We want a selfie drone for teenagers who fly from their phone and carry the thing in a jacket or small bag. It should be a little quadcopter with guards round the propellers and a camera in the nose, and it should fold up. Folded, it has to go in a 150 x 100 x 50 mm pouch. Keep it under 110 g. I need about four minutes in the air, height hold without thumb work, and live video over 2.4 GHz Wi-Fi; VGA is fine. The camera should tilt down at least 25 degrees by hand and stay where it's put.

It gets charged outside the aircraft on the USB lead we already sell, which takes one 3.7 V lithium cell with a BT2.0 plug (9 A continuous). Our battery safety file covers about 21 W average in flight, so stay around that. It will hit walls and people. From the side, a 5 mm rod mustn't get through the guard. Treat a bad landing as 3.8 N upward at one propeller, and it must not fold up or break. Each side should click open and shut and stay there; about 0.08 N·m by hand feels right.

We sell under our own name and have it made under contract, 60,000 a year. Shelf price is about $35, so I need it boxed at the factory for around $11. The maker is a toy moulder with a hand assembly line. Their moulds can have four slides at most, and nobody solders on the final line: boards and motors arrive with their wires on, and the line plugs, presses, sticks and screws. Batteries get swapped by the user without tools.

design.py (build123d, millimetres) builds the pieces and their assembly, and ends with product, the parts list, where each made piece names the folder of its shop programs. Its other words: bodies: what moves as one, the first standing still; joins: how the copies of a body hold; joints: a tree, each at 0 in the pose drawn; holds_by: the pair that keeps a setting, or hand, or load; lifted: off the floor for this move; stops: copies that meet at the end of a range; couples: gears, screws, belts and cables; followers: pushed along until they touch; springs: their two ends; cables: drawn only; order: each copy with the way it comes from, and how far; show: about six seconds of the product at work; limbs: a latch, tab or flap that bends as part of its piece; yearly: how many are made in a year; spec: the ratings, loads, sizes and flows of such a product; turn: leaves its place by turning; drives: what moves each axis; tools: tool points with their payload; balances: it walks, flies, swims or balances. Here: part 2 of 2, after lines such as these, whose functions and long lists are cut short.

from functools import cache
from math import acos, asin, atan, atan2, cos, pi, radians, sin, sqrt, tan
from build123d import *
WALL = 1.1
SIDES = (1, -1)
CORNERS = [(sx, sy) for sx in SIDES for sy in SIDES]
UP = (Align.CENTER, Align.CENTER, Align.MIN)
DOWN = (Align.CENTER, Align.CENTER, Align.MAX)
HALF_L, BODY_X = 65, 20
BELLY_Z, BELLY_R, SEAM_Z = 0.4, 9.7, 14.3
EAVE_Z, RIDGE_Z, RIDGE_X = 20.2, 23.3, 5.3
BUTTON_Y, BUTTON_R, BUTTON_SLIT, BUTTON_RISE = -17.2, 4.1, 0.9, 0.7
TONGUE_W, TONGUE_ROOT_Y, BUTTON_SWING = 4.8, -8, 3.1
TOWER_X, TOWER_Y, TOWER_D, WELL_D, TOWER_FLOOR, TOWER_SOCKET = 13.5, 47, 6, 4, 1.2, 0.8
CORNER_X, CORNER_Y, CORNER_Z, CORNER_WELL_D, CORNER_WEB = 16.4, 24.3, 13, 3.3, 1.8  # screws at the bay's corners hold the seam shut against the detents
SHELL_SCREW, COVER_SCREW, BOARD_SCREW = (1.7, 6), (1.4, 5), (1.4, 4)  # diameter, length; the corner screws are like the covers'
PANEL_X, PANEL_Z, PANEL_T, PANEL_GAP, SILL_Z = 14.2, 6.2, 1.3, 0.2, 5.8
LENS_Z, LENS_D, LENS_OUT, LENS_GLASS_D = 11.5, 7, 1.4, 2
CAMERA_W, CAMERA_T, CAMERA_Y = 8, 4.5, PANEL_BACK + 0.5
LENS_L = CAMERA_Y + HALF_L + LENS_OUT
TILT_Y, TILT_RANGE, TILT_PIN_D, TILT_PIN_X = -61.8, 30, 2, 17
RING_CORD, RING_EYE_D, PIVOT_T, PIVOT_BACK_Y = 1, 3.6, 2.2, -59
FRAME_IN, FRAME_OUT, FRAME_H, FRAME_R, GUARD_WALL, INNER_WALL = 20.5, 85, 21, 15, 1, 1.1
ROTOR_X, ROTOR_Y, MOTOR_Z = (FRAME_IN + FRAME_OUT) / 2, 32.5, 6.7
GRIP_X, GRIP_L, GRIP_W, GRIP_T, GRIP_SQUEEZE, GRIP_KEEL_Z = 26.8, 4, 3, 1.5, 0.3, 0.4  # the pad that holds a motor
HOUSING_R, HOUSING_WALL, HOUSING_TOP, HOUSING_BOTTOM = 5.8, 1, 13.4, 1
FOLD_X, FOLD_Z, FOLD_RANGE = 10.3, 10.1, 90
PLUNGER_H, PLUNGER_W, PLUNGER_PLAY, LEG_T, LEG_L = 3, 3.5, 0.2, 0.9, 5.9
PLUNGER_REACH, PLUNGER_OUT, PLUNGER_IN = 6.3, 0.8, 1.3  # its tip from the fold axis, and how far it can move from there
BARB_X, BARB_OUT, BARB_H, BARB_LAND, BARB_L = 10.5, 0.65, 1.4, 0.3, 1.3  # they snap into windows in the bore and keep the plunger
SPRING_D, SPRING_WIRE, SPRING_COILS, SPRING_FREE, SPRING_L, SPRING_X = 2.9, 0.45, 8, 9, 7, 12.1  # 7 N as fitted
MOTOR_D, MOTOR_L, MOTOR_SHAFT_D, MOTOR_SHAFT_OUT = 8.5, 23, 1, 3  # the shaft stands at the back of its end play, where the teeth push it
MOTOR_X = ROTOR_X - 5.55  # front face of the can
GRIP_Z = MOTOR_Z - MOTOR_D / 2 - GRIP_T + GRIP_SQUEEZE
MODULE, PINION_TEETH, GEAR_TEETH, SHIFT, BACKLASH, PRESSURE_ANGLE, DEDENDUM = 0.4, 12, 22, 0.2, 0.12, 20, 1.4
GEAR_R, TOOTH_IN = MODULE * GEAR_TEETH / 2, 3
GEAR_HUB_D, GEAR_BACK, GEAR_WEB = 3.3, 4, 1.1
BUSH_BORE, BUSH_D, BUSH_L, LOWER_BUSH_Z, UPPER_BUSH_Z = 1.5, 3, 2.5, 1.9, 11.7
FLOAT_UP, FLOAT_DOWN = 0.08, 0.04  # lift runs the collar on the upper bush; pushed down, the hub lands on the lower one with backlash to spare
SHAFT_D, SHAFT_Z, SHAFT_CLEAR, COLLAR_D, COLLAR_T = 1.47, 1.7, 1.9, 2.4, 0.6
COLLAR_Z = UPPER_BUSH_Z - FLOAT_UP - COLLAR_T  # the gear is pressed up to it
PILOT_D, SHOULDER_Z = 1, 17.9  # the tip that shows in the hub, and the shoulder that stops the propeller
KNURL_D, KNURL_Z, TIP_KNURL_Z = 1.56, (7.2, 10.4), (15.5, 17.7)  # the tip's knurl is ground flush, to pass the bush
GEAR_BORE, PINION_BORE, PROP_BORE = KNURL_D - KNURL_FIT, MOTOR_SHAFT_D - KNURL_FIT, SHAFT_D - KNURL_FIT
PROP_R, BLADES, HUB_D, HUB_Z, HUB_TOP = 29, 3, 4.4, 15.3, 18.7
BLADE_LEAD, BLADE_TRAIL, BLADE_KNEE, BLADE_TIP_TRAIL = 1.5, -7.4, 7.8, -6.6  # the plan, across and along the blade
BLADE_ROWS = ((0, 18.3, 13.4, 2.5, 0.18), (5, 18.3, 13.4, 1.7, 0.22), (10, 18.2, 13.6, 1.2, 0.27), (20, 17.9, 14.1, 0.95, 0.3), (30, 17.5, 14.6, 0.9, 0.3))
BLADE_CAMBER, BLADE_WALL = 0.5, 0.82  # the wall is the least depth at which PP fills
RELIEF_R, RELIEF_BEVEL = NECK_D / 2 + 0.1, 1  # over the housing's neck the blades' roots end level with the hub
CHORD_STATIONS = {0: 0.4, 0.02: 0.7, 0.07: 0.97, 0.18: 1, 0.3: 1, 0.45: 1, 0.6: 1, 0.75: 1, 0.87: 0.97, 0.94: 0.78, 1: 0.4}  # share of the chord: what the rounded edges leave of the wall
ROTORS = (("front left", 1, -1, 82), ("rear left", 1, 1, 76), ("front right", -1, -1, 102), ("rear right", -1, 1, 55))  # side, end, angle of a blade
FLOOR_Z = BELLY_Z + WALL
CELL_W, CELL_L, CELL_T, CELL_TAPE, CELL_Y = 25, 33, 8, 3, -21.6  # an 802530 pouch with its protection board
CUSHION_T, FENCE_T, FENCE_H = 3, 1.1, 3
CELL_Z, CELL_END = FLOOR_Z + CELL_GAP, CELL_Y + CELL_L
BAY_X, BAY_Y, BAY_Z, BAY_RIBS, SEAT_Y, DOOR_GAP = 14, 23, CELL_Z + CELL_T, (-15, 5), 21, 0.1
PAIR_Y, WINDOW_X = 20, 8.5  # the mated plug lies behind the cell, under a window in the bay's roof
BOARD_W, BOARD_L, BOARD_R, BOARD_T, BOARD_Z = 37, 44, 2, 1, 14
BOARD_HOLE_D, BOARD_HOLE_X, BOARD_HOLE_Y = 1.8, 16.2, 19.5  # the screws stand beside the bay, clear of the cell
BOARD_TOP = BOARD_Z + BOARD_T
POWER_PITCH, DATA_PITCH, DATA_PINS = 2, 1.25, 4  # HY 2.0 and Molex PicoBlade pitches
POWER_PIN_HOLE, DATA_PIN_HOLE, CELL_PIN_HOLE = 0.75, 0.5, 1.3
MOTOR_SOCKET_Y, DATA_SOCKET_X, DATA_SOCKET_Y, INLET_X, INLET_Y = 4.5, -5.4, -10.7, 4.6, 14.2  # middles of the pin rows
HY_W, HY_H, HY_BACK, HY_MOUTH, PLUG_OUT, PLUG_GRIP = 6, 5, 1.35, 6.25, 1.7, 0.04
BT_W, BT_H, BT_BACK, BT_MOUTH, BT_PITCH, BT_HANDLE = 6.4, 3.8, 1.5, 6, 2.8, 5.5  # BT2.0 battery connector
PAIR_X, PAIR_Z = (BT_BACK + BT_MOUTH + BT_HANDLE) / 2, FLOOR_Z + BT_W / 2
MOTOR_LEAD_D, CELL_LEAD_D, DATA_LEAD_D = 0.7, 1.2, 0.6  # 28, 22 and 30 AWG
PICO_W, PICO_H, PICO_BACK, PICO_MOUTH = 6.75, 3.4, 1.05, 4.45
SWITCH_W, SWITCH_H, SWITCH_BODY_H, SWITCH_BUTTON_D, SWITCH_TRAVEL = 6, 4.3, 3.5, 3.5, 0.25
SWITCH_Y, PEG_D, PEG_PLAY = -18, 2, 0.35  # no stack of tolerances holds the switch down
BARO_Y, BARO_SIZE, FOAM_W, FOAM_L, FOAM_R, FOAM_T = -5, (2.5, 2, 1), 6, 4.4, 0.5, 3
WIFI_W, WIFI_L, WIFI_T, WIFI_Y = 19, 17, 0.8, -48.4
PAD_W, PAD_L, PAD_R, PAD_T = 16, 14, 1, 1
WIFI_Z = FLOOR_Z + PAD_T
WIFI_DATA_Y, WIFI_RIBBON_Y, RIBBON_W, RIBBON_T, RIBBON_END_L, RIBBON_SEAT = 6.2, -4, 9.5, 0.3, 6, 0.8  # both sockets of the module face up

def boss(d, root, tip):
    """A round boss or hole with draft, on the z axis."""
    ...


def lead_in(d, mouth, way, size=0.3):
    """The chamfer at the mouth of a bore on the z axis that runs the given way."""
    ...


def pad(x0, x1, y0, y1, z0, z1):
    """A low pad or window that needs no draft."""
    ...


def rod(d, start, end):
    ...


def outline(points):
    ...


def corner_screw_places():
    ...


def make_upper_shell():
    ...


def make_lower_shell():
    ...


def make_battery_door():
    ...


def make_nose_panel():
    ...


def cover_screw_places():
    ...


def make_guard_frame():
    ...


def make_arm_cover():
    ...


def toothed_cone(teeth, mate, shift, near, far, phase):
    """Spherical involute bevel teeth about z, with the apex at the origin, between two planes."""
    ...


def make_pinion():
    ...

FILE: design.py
@cache
def make_bevel_gear():
    top, bottom = COLLAR_Z - MOTOR_Z, LOWER_BUSH_Z + BUSH_L + FLOAT_DOWN - MOTOR_Z
    with BuildPart() as gear:
        add(toothed_cone(GEAR_TEETH, PINION_TEETH, -SHIFT, 1.2, GEAR_BACK, 180 / GEAR_TEETH))
        Cylinder(GEAR_R, 2 * GEAR_BACK + 1, mode=Mode.INTERSECT)
        Cylinder(TOOTH_IN, GEAR_BACK - GEAR_WEB, align=UP, mode=Mode.SUBTRACT)
        add([boss(GEAR_HUB_D, GEAR_BACK, bottom), boss(GEAR_HUB_D, GEAR_BACK, top)])
        add([rod(GEAR_BORE, (0, 0, bottom), (0, 0, top)), lead_in(GEAR_BORE, top, -1, 0.2)], mode=Mode.SUBTRACT)
    return gear.part


def shaft_profile(stock=0):
    """Radius and height along the rotor shaft: lower journal, knurled band, collar, upper journal and pilot."""
    r, band, (low, high), collar, pilot, thrust = SHAFT_D / 2 + stock, KNURL_D / 2, KNURL_Z, COLLAR_D / 2, PILOT_D / 2, COLLAR_Z + COLLAR_T + stock
    return [(0, SHAFT_Z), (r - 0.2, SHAFT_Z), (r, SHAFT_Z + 0.3), (r, low - 0.15), (band, low), (band, COLLAR_Z), (collar, COLLAR_Z), (collar, thrust), (r, thrust),
            (r, SHOULDER_Z - 0.1), (r - 0.05, SHOULDER_Z), (pilot, SHOULDER_Z), (pilot, HUB_TOP - 0.15), (pilot - 0.1, HUB_TOP), (0, HUB_TOP)]


@cache
def make_rotor_shaft():
    with BuildPart() as shaft:
        with BuildSketch(Plane.XZ):
            add(outline(shaft_profile()))
        revolve(axis=Axis.Z)
    return shaft.part


def aerofoil(radius, high, low, thickness, crest, upper):
    """Points on one face of a blade's section, from its round nose to its fine trailing edge."""
    lead, points = BLADE_LEAD + 0.03, []
    trail = BLADE_TRAIL - 0.06 + (BLADE_TIP_TRAIL - BLADE_TRAIL) * max(0, radius - BLADE_KNEE) / (PROP_R - BLADE_KNEE)
    for s, share in CHORD_STATIONS.items():
        swell = sqrt(s / crest) * ((1 - s) / (1 - crest)) ** ((1 - crest) / crest / 2)
        z = high + (low - high) * s + 4 * BLADE_CAMBER * s * (1 - s) - BLADE_WALL * (1 - share) / 2
        points.append((lead + (trail - lead) * s, z if upper else z - BLADE_WALL * share - (thickness - BLADE_WALL) * swell))
    return points


@cache
def under_blade(upper):
    """All that lies under a blade's upper or lower face. The blade points along x and leads toward +y."""
    with BuildSketch() as plan:
        add(outline([(0.8, BLADE_LEAD), (0.8, -0.8), (BLADE_KNEE, BLADE_TRAIL), (sqrt(PROP_R ** 2 - BLADE_TIP_TRAIL ** 2), BLADE_TIP_TRAIL), (PROP_R, BLADE_LEAD)]))
        for corner, radius in (((BLADE_KNEE, BLADE_TRAIL, 0), 4), ((PROP_R, BLADE_TIP_TRAIL, 0), 2), ((PROP_R, BLADE_LEAD, 0), 0.8)):
            fillet(plan.vertices().sort_by_distance(corner)[0], radius)
    with BuildPart() as shape:
        for radius, *section in BLADE_ROWS:
            points = aerofoil(radius, *section, upper)
            with BuildSketch(Plane.YZ.offset(radius)):
                with BuildLine():
                    add(Edge.make_spline(points, parameters=[sqrt(s) for s in CHORD_STATIONS]))
                    Polyline(points[-1], (points[-1][0], 10), (points[0][0], 10), points[0])
                make_face()
        loft()
        if not upper:
            with Locations((0, 0, HUB_Z)):
                Cone(RELIEF_R + RELIEF_BEVEL, RELIEF_R, RELIEF_BEVEL, align=DOWN)
        extrude(plan.sketch, HUB_TOP + 1, dir=(0, 0, 1), mode=Mode.INTERSECT)
    return shape.part


def propeller_hub():
    with BuildPart() as hub:
        add(boss(HUB_D, HUB_Z, HUB_TOP))
        fillet(hub.edges().group_by(Axis.Z)[-1], 0.4)
    return hub.part


def propeller_bore():
    """Its step lands on the shaft's shoulder."""
    return [rod(PROP_BORE, (0, 0, HUB_Z), (0, 0, SHOULDER_Z)), rod(PILOT_D + 0.05, (0, 0, SHOULDER_Z), (0, 0, HUB_TOP)), lead_in(PROP_BORE, HUB_Z, 1, 0.2)]


@cache
def make_anticlockwise_propeller():
    with BuildPart() as propeller:
        with PolarLocations(0, BLADES):
            add(under_blade(upper=True) - under_blade(upper=False))
        add(propeller_hub())
        add(propeller_bore(), mode=Mode.SUBTRACT)
    return propeller.part


@cache
def make_clockwise_propeller():
    with BuildPart() as propeller:
        mirror(make_anticlockwise_propeller(), about=Plane.XZ)
    return propeller.part


@cache
def make_detent_plunger():
    """A round nose on two legs, whose ends seat the spring and whose barbs snap into the bore."""
    nose_x, catch, side = FOLD_X - PLUNGER_REACH + PLUNGER_H / 2 - SPRING_X, BARB_X - SPRING_X, PLUNGER_W / 2
    with BuildPart() as plunger:
        with BuildSketch(Plane.XZ):
            with Locations((nose_x, 0)):
                Circle(PLUNGER_H / 2)
                Rectangle(-nose_x, PLUNGER_H, align=(Align.MIN, Align.CENTER))
        extrude(amount=side, both=True)
        chamfer(plunger.faces().sort_by(Axis.X)[-1].edges(), 0.2)
        with BuildSketch():
            add(outline([(catch, -side - BARB_OUT), (catch + BARB_LAND, -side - BARB_OUT), (catch + BARB_L, -side),
                         (catch + BARB_L, side), (catch + BARB_LAND, side + BARB_OUT), (catch, side + BARB_OUT)]))
        extrude(amount=BARB_H / 2, both=True)
        with BuildSketch():
            SlotOverall(2 * LEG_L, PLUNGER_W - 2 * LEG_T)
        extrude(amount=PLUNGER_H, both=True, mode=Mode.SUBTRACT)
    return plunger.part


@cache
def make_detent_spring():  # a coil spring, drawn as its envelope
    with BuildPart() as spring:
        with BuildSketch():
            Circle(SPRING_D / 2)
            Circle(SPRING_D / 2 - SPRING_WIRE, mode=Mode.SUBTRACT)
        extrude(amount=SPRING_L)
    return spring.part


def pin_row(count, pitch):
    return [(k - (count - 1) / 2) * pitch for k in range(count)]


@cache
def make_flight_board():
    with BuildPart() as board:
        with BuildSketch():
            RectangleRounded(BOARD_W, BOARD_L, BOARD_R)
            with Locations(*[(sx * BOARD_HOLE_X, sy * BOARD_HOLE_Y) for sx, sy in CORNERS]):
                Circle(BOARD_HOLE_D / 2, mode=Mode.SUBTRACT)
            with Locations(*[(sx * FOLD_X + p, sy * MOTOR_SOCKET_Y) for sx, sy in CORNERS for p in pin_row(2, POWER_PITCH)]):
                Circle(POWER_PIN_HOLE / 2, mode=Mode.SUBTRACT)
            with Locations(*[(INLET_X + p, INLET_Y) for p in pin_row(2, BT_PITCH)]):
                Circle(CELL_PIN_HOLE / 2, mode=Mode.SUBTRACT)
            with Locations(*[(DATA_SOCKET_X, DATA_SOCKET_Y + p) for p in pin_row(DATA_PINS, DATA_PITCH)]):
                Circle(DATA_PIN_HOLE / 2, mode=Mode.SUBTRACT)
        extrude(amount=BOARD_T)
    return board.part


def make_barometer_foam():
    with BuildPart() as foam:
        with BuildSketch():
            RectangleRounded(FOAM_W, FOAM_L, FOAM_R)
        extrude(amount=FOAM_T)
    return foam.part


def make_module_pad():
    with BuildPart() as tape:
        with BuildSketch():
            RectangleRounded(PAD_W, PAD_L, PAD_R)
        extrude(amount=PAD_T)
    return tape.part


def make_battery_pad():
    with BuildPart() as cushion:
        with BuildSketch():
            RectangleRounded(PAD_W, PAD_L, PAD_R)
        extrude(amount=CUSHION_T)
    return cushion.part


def make_motor_pad():
    with BuildPart() as grip:
        with BuildSketch():
            RectangleRounded(GRIP_L, GRIP_W, FOAM_R)
        extrude(amount=GRIP_T)
    return grip.part


# Bought parts


def make_motor_can():
    with BuildPart() as can:
        Cylinder(MOTOR_D / 2, MOTOR_L, align=DOWN)
        fillet(can.edges().group_by(Axis.Z)[-1], 0.4)
        Cylinder(1.5, 0.5, align=UP)
        with Locations((0, 0, -MOTOR_L)):
            Cylinder(MOTOR_D / 2 - 0.5, 0.8, mode=Mode.SUBTRACT)
        with Locations((0, 0, 0.5)):
            Cylinder(MOTOR_SHAFT_D / 2 + 0.03, MOTOR_L - 2.4, align=DOWN, mode=Mode.SUBTRACT)
    return can.part


def make_motor_shaft():  # its knurled end is drawn plain, at the crests
    with BuildPart() as shaft:
        with Locations((0, 0, MOTOR_SHAFT_OUT)):
            Cylinder(MOTOR_SHAFT_D / 2, MOTOR_SHAFT_OUT + MOTOR_L - 3, align=DOWN)
        chamfer(shaft.edges().group_by(Axis.Z)[-1], 0.1)
    return shaft.part


def make_bush():
    with BuildPart() as bush:
        Cylinder(BUSH_D / 2, BUSH_L, align=UP)
        chamfer(bush.edges().filter_by(GeomType.CIRCLE), 0.15)
        Hole(BUSH_BORE / 2)
    return bush.part


def make_screw(d, length):
    head_r, head_h = 0.95 * d, 0.83 * d
    with BuildPart() as screw:
        with BuildSketch(Plane.XZ):
            add(outline([(0, -length), (0.15, -length), (d / 2, 0.8 * d - length), (d / 2, 0), (head_r, 0), (head_r, 0.55 * head_h), (0.7 * head_r, head_h), (0, head_h)]))
        revolve(axis=Axis.Z)
        with Locations((0, 0, head_h)), PolarLocations(0, 2, angular_range=180):
            Box(d, 0.25 * d, head_h, mode=Mode.SUBTRACT)
    return screw.part


def make_friction_ring():
    with BuildPart() as ring:
        Torus((TILT_PIN_D + RING_CORD) / 2, RING_CORD / 2)
    return ring.part


def make_camera():
    """The module's front lies on z = 0, and it looks along +z."""
    with BuildPart() as camera:
        Box(CAMERA_W, CAMERA_W, CAMERA_T, align=DOWN)
        Cylinder(LENS_D / 2, LENS_L, align=UP)
        chamfer(camera.edges().group_by(Axis.Z)[-1], 0.5)
        with Locations((0, 0, LENS_L)):
            with PolarLocations(LENS_D / 2 + 0.2, 6):  # the focusing notches
                Cylinder(1.1, 1.2, align=DOWN, mode=Mode.SUBTRACT)
            Cylinder(LENS_GLASS_D / 2, 1, align=DOWN, mode=Mode.SUBTRACT)
    return camera.part


def make_camera_lens():
    with BuildPart() as lens:
        with Locations((0, 0, LENS_L - 1)):
            Cylinder(LENS_GLASS_D / 2, 0.9, align=UP)
        fillet(lens.edges().group_by(Axis.Z)[-1], 0.5)
    return lens.part


def make_wifi_module():
    with BuildPart() as module:
        with BuildSketch():
            RectangleRounded(WIFI_W, WIFI_L, 1)
        extrude(amount=WIFI_T)
        add(pad(-6.5, 6.5, -2, 3.8, WIFI_T, WIFI_T + 1.6))  # the radio's shield
        with Locations((0, WIFI_RIBBON_Y, WIFI_T)):  # the ribbon's socket
            Box(RIBBON_W + 2.5, 2.6, 3.5, align=UP)
            add(pad((PLUG_GRIP - RIBBON_W) / 2, (RIBBON_W - PLUG_GRIP) / 2, -RIBBON_T / 2, RIBBON_T / 2, RIBBON_SEAT, RIBBON_END_L), mode=Mode.SUBTRACT)
        add(module_socket_place() * socket_housing(PICO_W, PICO_H, 0, PICO_MOUTH))
    return module.part


def module_socket_place():
    return place((0, WIFI_DATA_Y + PICO_H / 2, WIFI_T), (1, 0, 0), (0, -1, 0))


def make_ribbon_end():
    with BuildPart() as end:
        Box(RIBBON_W, RIBBON_T, RIBBON_END_L, align=UP)
        chamfer(end.faces().sort_by(Axis.Z)[0].edges().filter_by(Axis.Y), 0.3)
    return end.part


def make_cell():
    with BuildPart() as cell:
        add(pad(-CELL_W / 2, CELL_W / 2, 0, CELL_L - CELL_TAPE, 0, CELL_T))
        fillet(cell.edges().filter_by(Axis.Y), 1.5)
        chamfer(cell.faces().sort_by(Axis.Y)[0].edges(), 0.4)
    return cell.part


def make_cell_tape():
    with BuildPart() as tape:
        add(pad(0.75 - CELL_W / 2, CELL_W / 2 - 0.75, CELL_L - CELL_TAPE, CELL_L, 0.4, CELL_T - 0.4))
        fillet(tape.edges().filter_by(Axis.X).group_by(Axis.Y)[-1], 0.7)
    return tape.part


def plug_body(width, z0, z1, inner, mouth):
    """What enters a socket that opens toward +y: a block, with a key along its top."""
    return [pad(0.5 - width / 2, width / 2 - 0.5, inner, mouth, z0 + 0.5, z1 - 0.5), pad(-0.6, 0.6, inner + 1, mouth, z1 - 0.5, z1)]


def socket_housing(width, height, back, mouth):
    with BuildPart() as housing:
        add(pad(-width / 2, width / 2, -back, mouth, 0, height))
        add(plug_body(width, 0, height, 1.4, mouth), mode=Mode.SUBTRACT)
    return housing.part


def make_side_socket(width, height, back, mouth, pins, pin_d):
    with BuildPart() as socket:
        add(socket_housing(width, height, back, mouth))
        with Locations(*[(p, 0) for p in pins]):
            Cylinder(pin_d / 2, BOARD_T + 0.8, align=DOWN)
    return socket.part


def make_plug(width, height, mouth, handle=PLUG_OUT):
    with BuildPart() as plug:
        add(plug_body(width + PLUG_GRIP, 0, height, 1.4, mouth))
        chamfer(plug.faces().sort_by(Axis.Y)[0].edges(), 0.3)
        add(pad(0.1 - width / 2, width / 2 - 0.1, mouth, mouth + handle, 0.3, height - 0.3))
    return plug.part


def make_cell_socket():
    """It hangs on its leads, which leave at the back; the mouth opens toward +y."""
    with BuildPart() as socket:
        add(socket_housing(BT_W, BT_H, BT_BACK, BT_MOUTH))
        with Locations(*[(0, y, z) for y in (-0.5, 0.7) for z in (0, BT_H)]):  # finger grooves
            Box(BT_W, 0.5, 0.4, mode=Mode.SUBTRACT)
    return socket.part


def make_cell_plug():
    with BuildPart() as plug:
        add(make_plug(BT_W, BT_H, BT_MOUTH, BT_HANDLE))
        with Locations(*[(0, BT_MOUTH + BT_HANDLE - y, BT_H / 2) for y in (0.5, 1.9, 3.3)]):  # finger ribs
            Box(BT_W - 0.2, 0.6, BT_H)
    return plug.part


def make_switch_body():
    with BuildPart() as body:
        Box(SWITCH_W, SWITCH_W, SWITCH_BODY_H, align=UP)
        with GridLocations(7.4, 4.5, 2, 2):
            Box(1.6, 0.7, 0.3, align=UP)
        with Locations((0, 0, SWITCH_BODY_H)):
            Cylinder(SWITCH_BUTTON_D / 2 + 0.03, 2.6, mode=Mode.SUBTRACT)
    return body.part


def make_switch_button():
    with BuildPart() as button:
        with Locations((0, 0, SWITCH_H)):
            Cylinder(SWITCH_BUTTON_D / 2, 1.6, align=DOWN)
        chamfer(button.faces().sort_by(Axis.Z)[-1].edges(), 0.15)
    return button.part


def make_barometer():
    with BuildPart() as sensor:
        Box(*BARO_SIZE, align=UP)
    return sensor.part


def arm_place(side, end):
    """From an arm's own coordinates to the aircraft's."""
    return Pos(0, end * ROTOR_Y, 0) * Rot(0, 0, 0 if side > 0 else 180)


def place(origin, x_dir, z_dir):
    return Location(Plane(origin, x_dir=x_dir, z_dir=z_dir))


if __name__ == "__main__":
    arms = [arm_place(side, end) for _, side, end, _ in ROTORS]
    axles = [arm * Pos(ROTOR_X, 0, 0) for arm in arms]
    motors = [arm * place((MOTOR_X, 0, MOTOR_Z), (0, 0, 1), (1, 0, 0)) for arm in arms]
    blades = [Pos(side * ROTOR_X, end * ROTOR_Y, 0) * Rot(0, 0, angle) for _, side, end, angle in ROTORS]
    motor_sockets = [Pos(side * FOLD_X, end * MOTOR_SOCKET_Y, BOARD_TOP) * Rot(0, 0, 0 if end > 0 else 180) for _, side, end, _ in ROTORS]
    data_socket = Pos(DATA_SOCKET_X, DATA_SOCKET_Y, BOARD_TOP) * Rot(0, 0, -90)
    module = Pos(0, WIFI_Y, WIFI_Z)
    cell_socket = place((BT_BACK - PAIR_X, PAIR_Y - BT_H / 2, PAIR_Z), (0, 0, 1), (0, 1, 0))
    lens = place((0, CAMERA_Y, LENS_Z), (1, 0, 0), (0, -1, 0))
    from_below = Rot(180, 0, 0)
    can, motor_shaft, bush, ring = make_motor_can(), make_motor_shaft(), make_bush(), make_friction_ring()
    shell_screw, cover_screw, board_screw = make_screw(*SHELL_SCREW), make_screw(*COVER_SCREW), make_screw(*BOARD_SCREW)
    motor_socket = make_side_socket(HY_W, HY_H, HY_BACK, HY_MOUTH, pin_row(2, POWER_PITCH), POWER_PIN_HOLE - 0.15)
    motor_plug = make_plug(HY_W, HY_H, HY_MOUTH)
    assembly = Compound(children=[
        Location() * make_lower_shell(),  # Lower shell-1
        Location() * make_upper_shell(),  # Upper shell-1
        Location() * make_battery_door(),  # Battery door-1
        Location() * make_nose_panel(),  # Nose panel-1
        lens * make_camera(),  # Camera-1
        lens * make_camera_lens(),  # Camera lens-1
        *[Pos(s * (PANEL_X + PANEL_GAP + 0.65), TILT_Y, SEAM_Z) * Rot(0, 90, 0) * ring for s in SIDES],  # Friction ring
        *[Rot(0, 0, turn) * make_guard_frame() for turn in (0, 180)],  # Guard frame
        *[arm * make_arm_cover() for arm in arms],  # Arm cover
        *[arm * Pos(*at) * from_below * cover_screw for arm in arms for at in cover_screw_places()],  # Cover screw
        *[arm * Pos(GRIP_X, 0, GRIP_Z) * make_motor_pad() for arm in arms],  # Motor pad
        *[motors[k] * can for k in (0, 3)],  # Motor A
        *[motors[k] * motor_shaft for k in (0, 3)],  # Motor A shaft
        *[motors[k] * can for k in (1, 2)],  # Motor B
        *[motors[k] * motor_shaft for k in (1, 2)],  # Motor B shaft
        *[axle * place((0, 0, MOTOR_Z), (0, 0, 1), (-1, 0, 0)) * make_pinion() for axle in axles],  # Pinion
        *[axle * Pos(0, 0, MOTOR_Z) * make_bevel_gear() for axle in axles],  # Bevel gear
        *[axle * make_rotor_shaft() for axle in axles],  # Rotor shaft
        *[axle * Pos(0, 0, z) * bush for z in (UPPER_BUSH_Z, LOWER_BUSH_Z) for axle in axles],  # Bush
        *[blades[k] * make_clockwise_propeller() for k in (0, 3)],  # Clockwise propeller
        *[blades[k] * make_anticlockwise_propeller() for k in (1, 2)],  # Anticlockwise propeller
        *[arm * Pos(SPRING_X, 0, FOLD_Z) * make_detent_plunger() for arm in arms],  # Detent plunger
        *[arm * Pos(SPRING_X, 0, FOLD_Z) * Rot(0, 90, 0) * make_detent_spring() for arm in arms],  # Detent spring
        Pos(0, 0, BOARD_Z) * make_flight_board(),  # Flight board-1
        *[Pos(sx * BOARD_HOLE_X, sy * BOARD_HOLE_Y, BOARD_TOP) * board_screw for sx, sy in CORNERS],  # Board screw
        Pos(0, SWITCH_Y, BOARD_TOP) * make_switch_body(),  # Power switch-1
        Pos(0, SWITCH_Y, BOARD_TOP) * make_switch_button(),  # Power switch button-1
        Pos(0, BARO_Y, BOARD_TOP) * make_barometer(),  # Barometer-1
        Pos(0, BARO_Y, BOARD_TOP + BARO_SIZE[2]) * make_barometer_foam(),  # Barometer foam-1
        *[at * motor_socket for at in motor_sockets],  # Motor socket
        *[at * motor_plug for at in motor_sockets],  # Motor plug
        data_socket * make_side_socket(PICO_W, PICO_H, PICO_BACK, PICO_MOUTH, pin_row(DATA_PINS, DATA_PITCH), DATA_PIN_HOLE - 0.15),  # Data socket-1
        *[at * make_plug(PICO_W, PICO_H, PICO_MOUTH) for at in (data_socket, module * module_socket_place())],  # Data plug
        cell_socket * make_cell_socket(),  # Battery socket-1
        cell_socket * make_cell_plug(),  # Battery plug-1
        Pos(0, CELL_Y, CELL_Z) * make_cell(),  # Battery-1
        Pos(0, CELL_Y, CELL_Z) * make_cell_tape(),  # Battery protection-1
        Pos(0, CELL_Y + CELL_L / 2, FLOOR_Z) * make_battery_pad(),  # Battery pad-1
        Pos(0, WIFI_Y, FLOOR_Z) * make_module_pad(),  # Module pad-1
        module * make_wifi_module(),  # Wi-Fi module-1
        module * Pos(0, WIFI_RIBBON_Y, WIFI_T + RIBBON_SEAT) * make_ribbon_end(),  # Ribbon end-1
        *[Pos(sx * TOWER_X, sy * TOWER_Y, SEAM_Z - TOWER_FLOOR) * from_below * shell_screw for sx, sy in CORNERS],  # Shell screw
        *[Pos(x, y, CORNER_Z - TOWER_FLOOR) * from_below * cover_screw for x, y in corner_screw_places()],  # Corner screw
    ])


def motor_leads(wing, side, end, colours):
    """Two wires: past the plunger, out along the fold axis, and up between the bay and the trunnion's cap to their plug."""
    leads, bend, way_w, rise_w = [], 3 * MOTOR_LEAD_D, 3.55, 7.9
    plug_y, plug_z = MOTOR_SOCKET_Y + HY_MOUTH + PLUG_OUT, BOARD_TOP + HY_H / 2
    for colour, w0, z0, z1, pin in zip(colours, (2.7, 3), (7.95, 7.2), (10.4, 9.65), (-1, 1)):
        x = FOLD_X + 0.37 * pin
        run = [(wing, (MOTOR_X - MOTOR_L + 0.4, w0, z0), (-1, 0, 0)), (wing, (FRAME_IN, way_w - 0.15, z0), (-1, 0.05, 0)),
               (wing, (x + bend, way_w, z1), (-1, 0, 0)), (wing, (x, way_w + bend, z1), (0, 1, 0)), (wing, (x, rise_w - bend, z1), (0, 1, 0)),
               ("body", (x, rise_w, z1 + bend), (0, 0, 1)), ("body", (x, rise_w, plug_z - bend), (0, 0, 1)),
               ("body", (x, rise_w + bend, plug_z), (0, 1, 0)), ("body", (FOLD_X + pin * POWER_PITCH / 2, ROTOR_Y - plug_y, plug_z), (0, 1, 0))]
        leads.append({"d": MOTOR_LEAD_D, "finish": colour + " plastic",
                      "through": [[on, [side * px, end * (ROTOR_Y - w), z], [side * dx, -end * dw, dz]] for on, (px, w, z), (dx, dw, dz) in run]})
    return leads


def body_lead(d, colour, *run):
    return {"d": d, "finish": colour + " plastic", "through": [["body", list(at), list(way)] for at, way in run]}


def cell_lead(colour, pole):
    """26 long: from under the cell's tape, along its end below the fence, and round into the back of the plug."""
    bend, z, start_z, turn_x = 3 * CELL_LEAD_D, PAIR_Z + pole * BT_PITCH / 2, CELL_Z + 2.2 + 0.7 * pole, PAIR_X + 1
    return body_lead(CELL_LEAD_D, colour, ((-6, CELL_END, start_z), (1, 0.8, 0)), ((-2, PAIR_Y - 2 * bend, start_z), (1, 0, 0)), ((turn_x, PAIR_Y - 2 * bend, z), (1, 0, 0)),
                     ((turn_x + bend, PAIR_Y - bend, z), (0, 1, 0)), ((turn_x, PAIR_Y, z), (-1, 0, 0)), ((PAIR_X, PAIR_Y, z), (-1, 0, 0)))

def socket_lead(colour, pole):
    """30 long, so that the socket lifts 15 clear of the belly: from its back, round and up through the window, into the board's hole."""
    bend, z, turn_x, hole_x = 3 * CELL_LEAD_D, PAIR_Z + pole * BT_PITCH / 2, -PAIR_X - 2.7, INLET_X - pole * BT_PITCH / 2
    run_z = BOARD_Z - bend - 0.9 * (1 - pole)
    across = Vector(0, INLET_Y - PAIR_Y, run_z - z)
    return body_lead(CELL_LEAD_D, colour, ((-PAIR_X, PAIR_Y, z), (-1, 0, 0)), ((turn_x, PAIR_Y, z), (-1, 0, 0)),
                     ((turn_x - across.length / 2, (PAIR_Y + INLET_Y) / 2, (z + run_z) / 2), across.normalized()), ((turn_x, INLET_Y, run_z), (1, 0, 0)),
                     ((hole_x - bend, INLET_Y, run_z), (1, 0, 0)), ((hole_x, INLET_Y, run_z + bend), (0, 0, 1)), ((hole_x, INLET_Y, BOARD_TOP), (0, 0, 1)))


def data_lead(colour, pin):
    """From the plug on the board, round the switch, through the front arch, and down into the plug on the Wi-Fi module."""
    high, low, beside = BOARD_TOP + PICO_H / 2, 12.4, 5 + 0.6 * pin
    plug_y, plug_z = WIFI_Y + WIFI_DATA_Y, WIFI_Z + WIFI_T + PICO_MOUTH + PLUG_OUT
    return body_lead(DATA_LEAD_D, colour, ((DATA_SOCKET_X + PICO_MOUTH + PLUG_OUT, DATA_SOCKET_Y + pin, high), (1, 0, 0)), ((beside, SWITCH_Y + 2.5, high), (0, -1, 0)),
                     ((beside, SWITCH_Y - 3.5, high), (0, -1, 0)), ((0.7 * pin, 2 - ROTOR_Y, low), (0, -1, 0)), ((0.7 * pin, -2 - ROTOR_Y, low), (0, -1, 0)),
                     ((pin, plug_y + low - plug_z, low), (0, -1, 0)), ((pin, plug_y, plug_z), (0, 0, -1)))


def moulded(folder, material="ABS", finish="glossy black plastic"):
    return {"folder": folder, "material": material, "finish": finish}


def bought(name, material, finish, grams):
    return {"bought": name, "material": material, "finish": finish, "grams": grams}


def numbered(piece, *numbers):
    return [f"{piece}-{n}" for n in numbers]


MOTOR_A = "coreless brushed motor 8523, 8.5 x 23, knurled shaft 1 x 3 with 0.1 of end play, 3.7 V, 2.4 A, 46000 rpm, anticlockwise from the lead end, black and white 28 AWG leads"
MOTOR_B = "coreless brushed motor 8523, 8.5 x 23, knurled shaft 1 x 3 with 0.1 of end play, 3.7 V, 2.4 A, 46000 rpm, clockwise from the lead end, red and blue 28 AWG leads"
CAMERA = "camera module 8 x 8, 0.3 megapixel, with lens and ribbon, 2.8 V 0.1 W"
BATTERY = "lithium polymer pouch cell 802530, 8 x 25 x 33 with its protection board and NTC thermistor, 3.7 V, 500 mAh, 20C, 10 A"
SWITCH = "tactile switch 6 x 6 x 4.3, surface mount, 1.6 N"
WINGS = (("left", 1, (1, 2)), ("right", -1, (3, 4)))  # side, and the numbers of its two arms
ARMS = [{"n": k + 1, "name": name, "side": side, "end": end, "wing": name.split()[1] + " wing", "spin": -1 if side != end else 1, "frame": f"Guard frame-{k // 2 + 1}",
         "motor": f"Motor {'A' if side != end else 'B'}-{k // 2 + 1}", "shaft": f"Motor {'A' if side != end else 'B'} shaft-{k // 2 + 1}",
         "propeller": f"{'Clockwise' if side != end else 'Anticlockwise'} propeller-{k // 2 + 1}", "screws": numbered("Cover screw", 3 * k + 1, 3 * k + 2, 3 * k + 3)}
        for k, (name, side, end, _) in enumerate(ROTORS)]
ABOVE, BELOW = [0, 0, 1], [0, 0, -1]


def put(copies, way=None, travel=30):
    return {"put": copies, "from": way, "travel": travel} if way else {"put": copies}


def arm_groups(a):
    n = a["n"]
    return [{"group": f"rotor {n}", "steps": [put([f"Bevel gear-{n}"]), put([f"Rotor shaft-{n}"], ABOVE, 15)]},
            {"group": f"motor {n}", "steps": [put([a["motor"], a["shaft"]]), put([f"Pinion-{n}"], [a["side"], 0, 0], 8)]},
            {"group": f"cover {n}", "steps": [put([f"Arm cover-{n}"]), put([f"Bush-{n + 4}", f"Motor pad-{n}"], ABOVE, 10)]}]


def arm_steps(a):
    n = a["n"]
    return [put([f"Bush-{n}"], BELOW), *[put([f"Detent {part}-{n}"], [-a["side"], 0, 0], 18) for part in ("spring", "plunger")],
            *[put([f"@{group} {n}"], BELOW) for group in ("rotor", "motor", "cover")],
            put(a["screws"], BELOW, 15), put([a["propeller"]], ABOVE, 15)]


product = {
    "name": "Foldable caged selfie quadcopter",
    "yearly": 60000,
    "balances": True,  # it flies
    "pieces": {
        "Lower shell": moulded("lower_shell"),
        "Upper shell": moulded("upper_shell"),
        "Battery door": moulded("battery_door"),
        "Nose panel": moulded("nose_panel"),
        "Guard frame": moulded("guard_frame", "PP"),
        "Arm cover": moulded("arm_cover", "PP"),
        "Clockwise propeller": moulded("clockwise_propeller", "PP", "black plastic"),
        "Anticlockwise propeller": moulded("anticlockwise_propeller", "PP", "black plastic"),
        "Pinion": moulded("pinion", "PA6", "white plastic"),
        "Bevel gear": moulded("bevel_gear", "acetal (POM)", "white plastic"),
        "Detent plunger": moulded("detent_plunger", "acetal (POM)", "black plastic"),
        "Rotor shaft": {"folder": "rotor_shaft", "material": "stainless steel 420", "finish": "steel"},
        "Detent spring": {"folder": "detent_spring", "material": "spring steel", "finish": "steel"},
        "Flight board": {"folder": "flight_board", "material": "FR4", "finish": "green"},
        "Barometer foam": {"folder": "barometer_foam", "material": "foam", "finish": "black foam"},
        "Module pad": {"folder": "module_pad", "material": "foam", "finish": "grey foam"},
        "Battery pad": {"folder": "battery_pad", "material": "foam", "finish": "black foam"},
        "Motor pad": {"folder": "motor_pad", "material": "silicone", "finish": "black rubber"},
        "Motor A": bought(MOTOR_A, "steel, nickel plated", "nickel", 5.9),
        "Motor A shaft": bought(MOTOR_A, "stainless steel", "steel", 0.2),
        "Motor B": bought(MOTOR_B, "steel, nickel plated", "nickel", 5.9),
        "Motor B shaft": bought(MOTOR_B, "stainless steel", "steel", 0.2),
        "Bush": bought("sintered bronze bush 1.5 x 3 x 2.5, oil soaked", "sintered bronze", "bronze", 0.09),
        "Camera": bought(CAMERA, "plastic", "black plastic", 0.6),
        "Camera lens": bought(CAMERA, "glass", "clear", 0.01),
        "Wi-Fi module": bought("Wi-Fi video module 2.4 GHz, 3.3 V 0.8 W, with wire aerial, upright ribbon socket and upright PicoBlade serial socket (3V3, GND, RX, TX on poles 1 to 4)", "FR4", "dark blue", 1.8),
        "Ribbon end": bought("stiffened end of a flat ribbon, 18 poles at 0.5", "polyimide", "amber plastic", 0.03),
        "Battery": bought(BATTERY, "cell in aluminium foil", "aluminium", 13),
        "Battery protection": bought(BATTERY, "polyimide tape over a board", "yellow", 1),
        "Power switch": bought(SWITCH, "PA6", "black plastic", 0.25),
        "Power switch button": bought(SWITCH, "POM", "grey plastic", 0.03),
        "Barometer": bought("pressure sensor BMP280, 3.3 V", "steel lid on laminate", "steel", 0.01),
        "Motor socket": bought("board socket HY 2.0, two poles, keyed, side entry, 3 A", "PA6", "white plastic", 0.15),
        "Motor plug": bought("crimp plug HY 2.0, two poles, keyed, 3 A", "PA6", "white plastic", 0.1),
        "Battery socket": bought("cable socket BT2.0 on 22 AWG leads, two 1 mm banana pins, keyed, 9 A, 15 A in bursts", "PA6", "white plastic", 0.2),
        "Battery plug": bought("battery plug BT2.0, two poles, keyed, 9 A, 15 A in bursts", "PA6", "white plastic", 0.15),
        "Data socket": bought("board socket PicoBlade 1.25, four poles, keyed, side entry, 1 A", "PA6", "white plastic", 0.1),
        "Data plug": bought("crimp plug PicoBlade 1.25, four poles, keyed, 1 A", "PA6", "white plastic", 0.08),
        "Friction ring": {"bought": "ORING 2x1"},
        "Shell screw": {"bought": "TAPPING 1.7x6"},
        "Corner screw": {"bought": "TAPPING 1.4x5"},
        "Cover screw": {"bought": "TAPPING 1.4x5"},
        "Board screw": {"bought": "TAPPING 1.4x4"},
    },
    "bodies": {
        "body": ["Lower shell-1", "Upper shell-1"],
        "camera": ["Nose panel-1", "Camera-1", "Camera lens-1", "Friction ring-1", "Friction ring-2"],
        "switch button": ["Power switch button-1"],
        **{f"{name} wing": [f"Guard frame-{ns[1] // 2}", *[copy for n in ns for copy in (f"Arm cover-{n}", f"Bush-{n}", f"Bush-{n + 4}", f"Detent spring-{n}", f"Motor pad-{n}",
                                                                                         ARMS[n - 1]["motor"], *ARMS[n - 1]["screws"])]] for name, _, ns in WINGS},
        **{f"{a['name']} rotor": [f"Rotor shaft-{a['n']}", f"Bevel gear-{a['n']}", a["propeller"]] for a in ARMS},
        **{f"{a['name']} motor": [a["shaft"], f"Pinion-{a['n']}"] for a in ARMS},
        **{f"{a['name']} plunger": [f"Detent plunger-{a['n']}"] for a in ARMS},
    },
    "joins": [
        ["Battery door-1", "Lower shell-1", "snap"],
        ["Camera-1", "Nose panel-1", "glue"],
        ["Battery protection-1", "Battery-1", "glue"],  # its tape is stuck to the pouch
        # The pads are self-adhesive
        ["Module pad-1", "Lower shell-1", "glue"],
        ["Wi-Fi module-1", "Module pad-1", "glue"],
        ["Battery pad-1", "Battery door-1", "glue"],
        # This foam is drawn flat on the sensor. It is bent down over it and sticks to the board by its two ends only, so the port breathes
        ["Barometer foam-1", "Barometer-1", "glue"],
        *[[part, "Flight board-1", "solder"] for part in ("Power switch-1", "Barometer-1", "Data socket-1", *numbered("Motor socket", 1, 2, 3, 4))],
        # Plugs hold by their contacts and detents, which are drawn as a tight fit
        ["Data plug-1", "Data socket-1", "press"],
        ["Data plug-2", "Wi-Fi module-1", "press"],
        ["Ribbon end-1", "Wi-Fi module-1", "press"],
        ["Battery plug-1", "Battery socket-1", "press"],
        *[join for a in ARMS for join in (
            [f"Motor plug-{a['n']}", f"Motor socket-{a['n']}", "press"],
            [f"Detent plunger-{a['n']}", a["frame"], "snap"],
            [f"Bush-{a['n']}", a["frame"], "press"],
            [f"Bush-{a['n'] + 4}", f"Arm cover-{a['n']}", "press"],
            [f"Pinion-{a['n']}", a["shaft"], "press"],  # pinion, gear and propeller each sit on a knurl
            [f"Bevel gear-{a['n']}", f"Rotor shaft-{a['n']}", "press"],
            [a["propeller"], f"Rotor shaft-{a['n']}", "press"])],
    ],
    "joints": [
        *[{"name": f"{name} fold", "type": "hinge", "on": "body", "moves": f"{name} wing", "at": [side * FOLD_X, 0, FOLD_Z], "axis": [0, side, 0],
           "range": [0, FOLD_RANGE], "lifted": True, "holds_by": [f"Detent plunger-{ns[0]}", "Upper shell-1"]} for name, side, ns in WINGS],
        {"name": "camera tilt", "type": "hinge", "on": "body", "moves": "camera", "at": [0, TILT_Y, SEAM_Z], "axis": [1, 0, 0], "range": [0, TILT_RANGE],
         "holds_by": ["Friction ring-1", "Lower shell-1"]},
        {"name": "switch", "type": "slide", "on": "body", "moves": "switch button", "at": [0, SWITCH_Y, BOARD_TOP + SWITCH_H], "axis": BELOW, "range": [0, SWITCH_TRAVEL]},
        *[joint for a in ARMS for joint in (
            {"name": f"{a['name']} rotor", "type": "hinge", "on": a["wing"], "moves": f"{a['name']} rotor",
             "at": [a["side"] * ROTOR_X, a["end"] * ROTOR_Y, MOTOR_Z], "axis": [0, 0, a["spin"]]},
            {"name": f"{a['name']} motor", "type": "hinge", "on": a["wing"], "moves": f"{a['name']} motor",
             "at": [a["side"] * MOTOR_X, a["end"] * ROTOR_Y, MOTOR_Z], "axis": [a["side"] * a["spin"], 0, 0]},
            {"name": f"{a['name']} detent", "type": "slide", "on": a["wing"], "moves": f"{a['name']} plunger",
             "at": [a["side"] * SPRING_X, a["end"] * ROTOR_Y, FOLD_Z], "axis": [a["side"], 0, 0], "range": [-PLUNGER_OUT, PLUNGER_IN]})],
    ],
    # Only the round button and its tongue bend; the corners of the roof that fall within the box stand still
    "limbs": [{"name": "button", "of": "Upper shell-1", "box": [[-BUTTON_R - 0.3, BUTTON_Y - BUTTON_R - 0.3, BOARD_TOP], [BUTTON_R + 0.3, TONGUE_ROOT_Y, RIDGE_Z + 1]],
               "at": [0, TONGUE_ROOT_Y, RIDGE_Z - WALL / 2], "axis": [1, 0, 0], "range": [0, BUTTON_SWING]}],
    "stops": [
        *[{"joint": f"{name} fold", "at": at, "between": pair} for name, _, ns in WINGS
          for at, pair in ((0, [f"Guard frame-{ns[1] // 2}", "Upper shell-1"]), (FOLD_RANGE, [f"Arm cover-{ns[0]}", "Lower shell-1"]))],
        {"joint": "camera tilt", "at": 0, "between": ["Nose panel-1", "Upper shell-1"]},
        {"joint": "camera tilt", "at": TILT_RANGE, "between": ["Nose panel-1", "Lower shell-1"]},
    ],
    "couples": [{"follows": f"{a['name']} motor", "drive": f"{a['name']} rotor", "ratio": GEAR_TEETH / PINION_TEETH,
                 "between": [f"Pinion-{a['n']}", f"Bevel gear-{a['n']}"]} for a in ARMS],
    "followers": [*[{"joint": f"{a['name']} detent", "between": [f"Detent plunger-{a['n']}", "Upper shell-1"], "toward": -1} for a in ARMS],
                  {"joint": "switch", "between": ["Power switch button-1", "button"], "toward": -1}],
    "springs": [{"copy": f"Detent spring-{a['n']}", "from": [a["wing"], [a["side"] * (SPRING_X + SPRING_L), a["end"] * ROTOR_Y, FOLD_Z]],
                 "to": [f"{a['name']} plunger", [a["side"] * SPRING_X, a["end"] * ROTOR_Y, FOLD_Z]]} for a in ARMS],
    # A rotor gives 26 g, its share of the weight and of the downwash on its arm, at 14100 rpm with 1.9 N mm and 1.7 A. Behind the 0.07 ohm of cell, protection and plug,
    # full throttle gives 132 g in all on a full cell (16000 rpm, 9 A), 118 g at half charge and 111 g at 3.7 V; the controller lands at 3.6 V of open cell.
    # Rated is the motor's 2.4 A. Peak is the driver's limit of 3 A.
    "drives": [{"joint": f"{a['name']} rotor", "by": [a["motor"], a["shaft"]], "rated": 0.0027, "peak": 0.0034, "speed": 96000, "brake": False} for a in ARMS],
    "tools": [{"on": "Camera-1", "at": [0, -HALF_L - LENS_OUT, LENS_Z], "payload_kg": 0}],
    # Rails: the cell's 3.7 V (3.1 V under load at the end of a flight) comes by the BT2.0 pair and the socket's leads to J1. VBAT, through the 10 A fuse F1,
    # gives the motors 6 A in hover and 8.6 A at most. VLOGIC, through the 1 A fuse F2, feeds the button and two supplies. The buck-boost converter U5 holds
    # WIFI_3V3 at up to 800 mA from a cell as low as 2.5 V: 250 mA go by J6 and the data lead to the Wi-Fi module, which feeds the camera by its ribbon.
    # The data lead: green from J6.1 (RX) to the module's TX, yellow from J6.2 (TX) to its RX, black from J6.3 to its ground, and red from J6.4 to its 3V3.
    # The regulator U2 gives +3V0, 30 mA with 0.02 V of dropout, to controller U1, inertial sensor U3 and barometer U4, which all work down to 2.4 V.
    # Motors: front left by Q1 and J2, rear left by Q2 and J3, front right by Q3 and J4, rear right by Q4 and J5; each on its own pair of leads, with a 3 A flyback
    # diode, a gate pull-down and a 20 milliohm shunt. U1 reads each shunt in every pulse and holds a motor to 3 A, its plug's rating, and the four to 8.6 A, so the cell's
    # plug stays within its 9 A. A motor that stays at the limit for 0.2 s is jammed, and U1 cuts all four. There are no brakes or encoders.
    # Stop: the top button SW1 wakes both supplies, and U1 holds them on. Pressed again, it makes U1 let go, and the pull-downs cut all four drives.
    "cables": [
        *[lead for a in ARMS for lead in motor_leads(a["wing"], a["side"], a["end"], ("red", "blue") if a["spin"] > 0 else ("white", "black"))],
        *[lead(colour, pole) for lead in (cell_lead, socket_lead) for colour, pole in (("red", 1), ("black", -1))],
        *[data_lead(colour, x) for colour, x in zip(("green", "yellow", "black", "red"), pin_row(DATA_PINS, DATA_PITCH))],
        {"d": 0.2, "finish": "amber plastic", "through": [["camera", [0, CAMERA_Y + CAMERA_T, LENS_Z + 2], [0, 1, 0]], ["body", [0, -55, 15.5], [0, 1, 1]],  # the camera's flat ribbon
                                                          ["body", [0, -51, 14], [0, 0, -1]], ["body", [0, WIFI_Y + WIFI_RIBBON_Y, WIFI_Z + WIFI_T + RIBBON_SEAT + RIBBON_END_L], [0, 0, -1]]]},
        {"d": 0.7, "finish": "grey plastic", "through": [["body", [8, WIFI_Y + 6.8, WIFI_Z + WIFI_T], [0, 0, 1]], ["body", [8, WIFI_Y + 6.8, 14], [0, 0, 1]],  # the aerial
                                                         ["body", [8, WIFI_Y + 2.8, 18], [0, -1, 0]], ["body", [8, WIFI_Y - 9, 18], [0, -1, 0]]]},
    ],
    "order": [
        *[group for a in ARMS for group in arm_groups(a)],
        *[{"group": f"{name} wing", "steps": [put([f"Guard frame-{ns[1] // 2}"]), *[step for n in ns for step in arm_steps(ARMS[n - 1])]]} for name, _, ns in WINGS],
        {"group": "board", "steps": [put(["Flight board-1"]), put(["Barometer-1", *numbered("Motor socket", 1, 2, 3, 4)], ABOVE, 10),
                                     put(["Power switch-1", "Power switch button-1"], ABOVE, 10), put(["Data socket-1"], ABOVE, 10), put(["Barometer foam-1"], ABOVE, 10)]},
        # The socket's leads are soldered to the board, and it drops through the bay's window as the board goes in. It is mated outside the bay, and then laid in.
        {"group": "battery plug", "steps": [put(["Battery socket-1"]), put(["Battery plug-1"], [1, 0, 0], 10)]},
        {"group": "nose", "steps": [put(["Nose panel-1"]), put(["Camera-1", "Camera lens-1"], [0, 1, 0], 12),
                                    put(["Friction ring-1"], [1, 0, 0], 6), put(["Friction ring-2"], [-1, 0, 0], 6)]},
        {"group": "door", "steps": [put(["Battery door-1"]), put(["Battery pad-1"], ABOVE, 10)]},
        put(["Lower shell-1"]),
        put(["Module pad-1"], ABOVE), put(["Wi-Fi module-1"], ABOVE),
        put(["@board"], ABOVE), put(numbered("Board screw", 1, 2, 3, 4), ABOVE, 15),
        put(["@left wing"], ABOVE), put(["@right wing"], ABOVE),
        *[{"put": [f"Motor plug-{a['n']}"], "path": [[0, a["end"] * 5, 0], [0, 0, 15]]} for a in ARMS],
        {"put": ["Data plug-1"], "path": [[3.3, 0, 0], [0, 0, 15]]}, put(["Data plug-2"], ABOVE, 20),
        put(["@nose"], ABOVE), put(["Ribbon end-1"], ABOVE, 20), put(["Upper shell-1"], ABOVE), put(numbered("Shell screw", 1, 2, 3, 4), BELOW, 25),
        put(numbered("Corner screw", 1, 2, 3, 4), BELOW, 25),
        put(["Battery-1", "Battery protection-1"], BELOW, 20), put(["@battery plug"], BELOW, 20),
        {"put": ["@door"], "turn": {"at": [0, BAY_Y, BELLY_Z], "axis": [1, 0, 0], "angle": 15}, "path": [[0, -3, -0.5], [0, 0, -15]]},
    ],
    "show": [
        {"move": {"left fold": FOLD_RANGE, "right fold": FOLD_RANGE}, "seconds": 1.2},
        {"move": {"left fold": 0, "right fold": 0}, "seconds": 1.2},
        {"move": {"camera tilt": TILT_RANGE, "button": BUTTON_SWING}, "seconds": 0.6},
        {"move": {"button": 0}, "light": True, "seconds": 0.3},
        {"move": {f"{a['name']} rotor": 2160 for a in ARMS}, "seconds": 3, "steady": True},
    ],
    "spec": {"size": [170, 130, 25], "grams": 97, "volts": 3.7, "watts": 21, "run_hours": 0.07,
             "loads": [load for name, side, ns in WINGS for load in (
                 {"joint": f"{name} fold", "newton_metres": 0.08},
                 {"on": f"Guard frame-{ns[1] // 2}", "newtons": 3.8, "way": ABOVE, "at": [side * ROTOR_X, ROTOR_Y, HOUSING_TOP]})]},
}
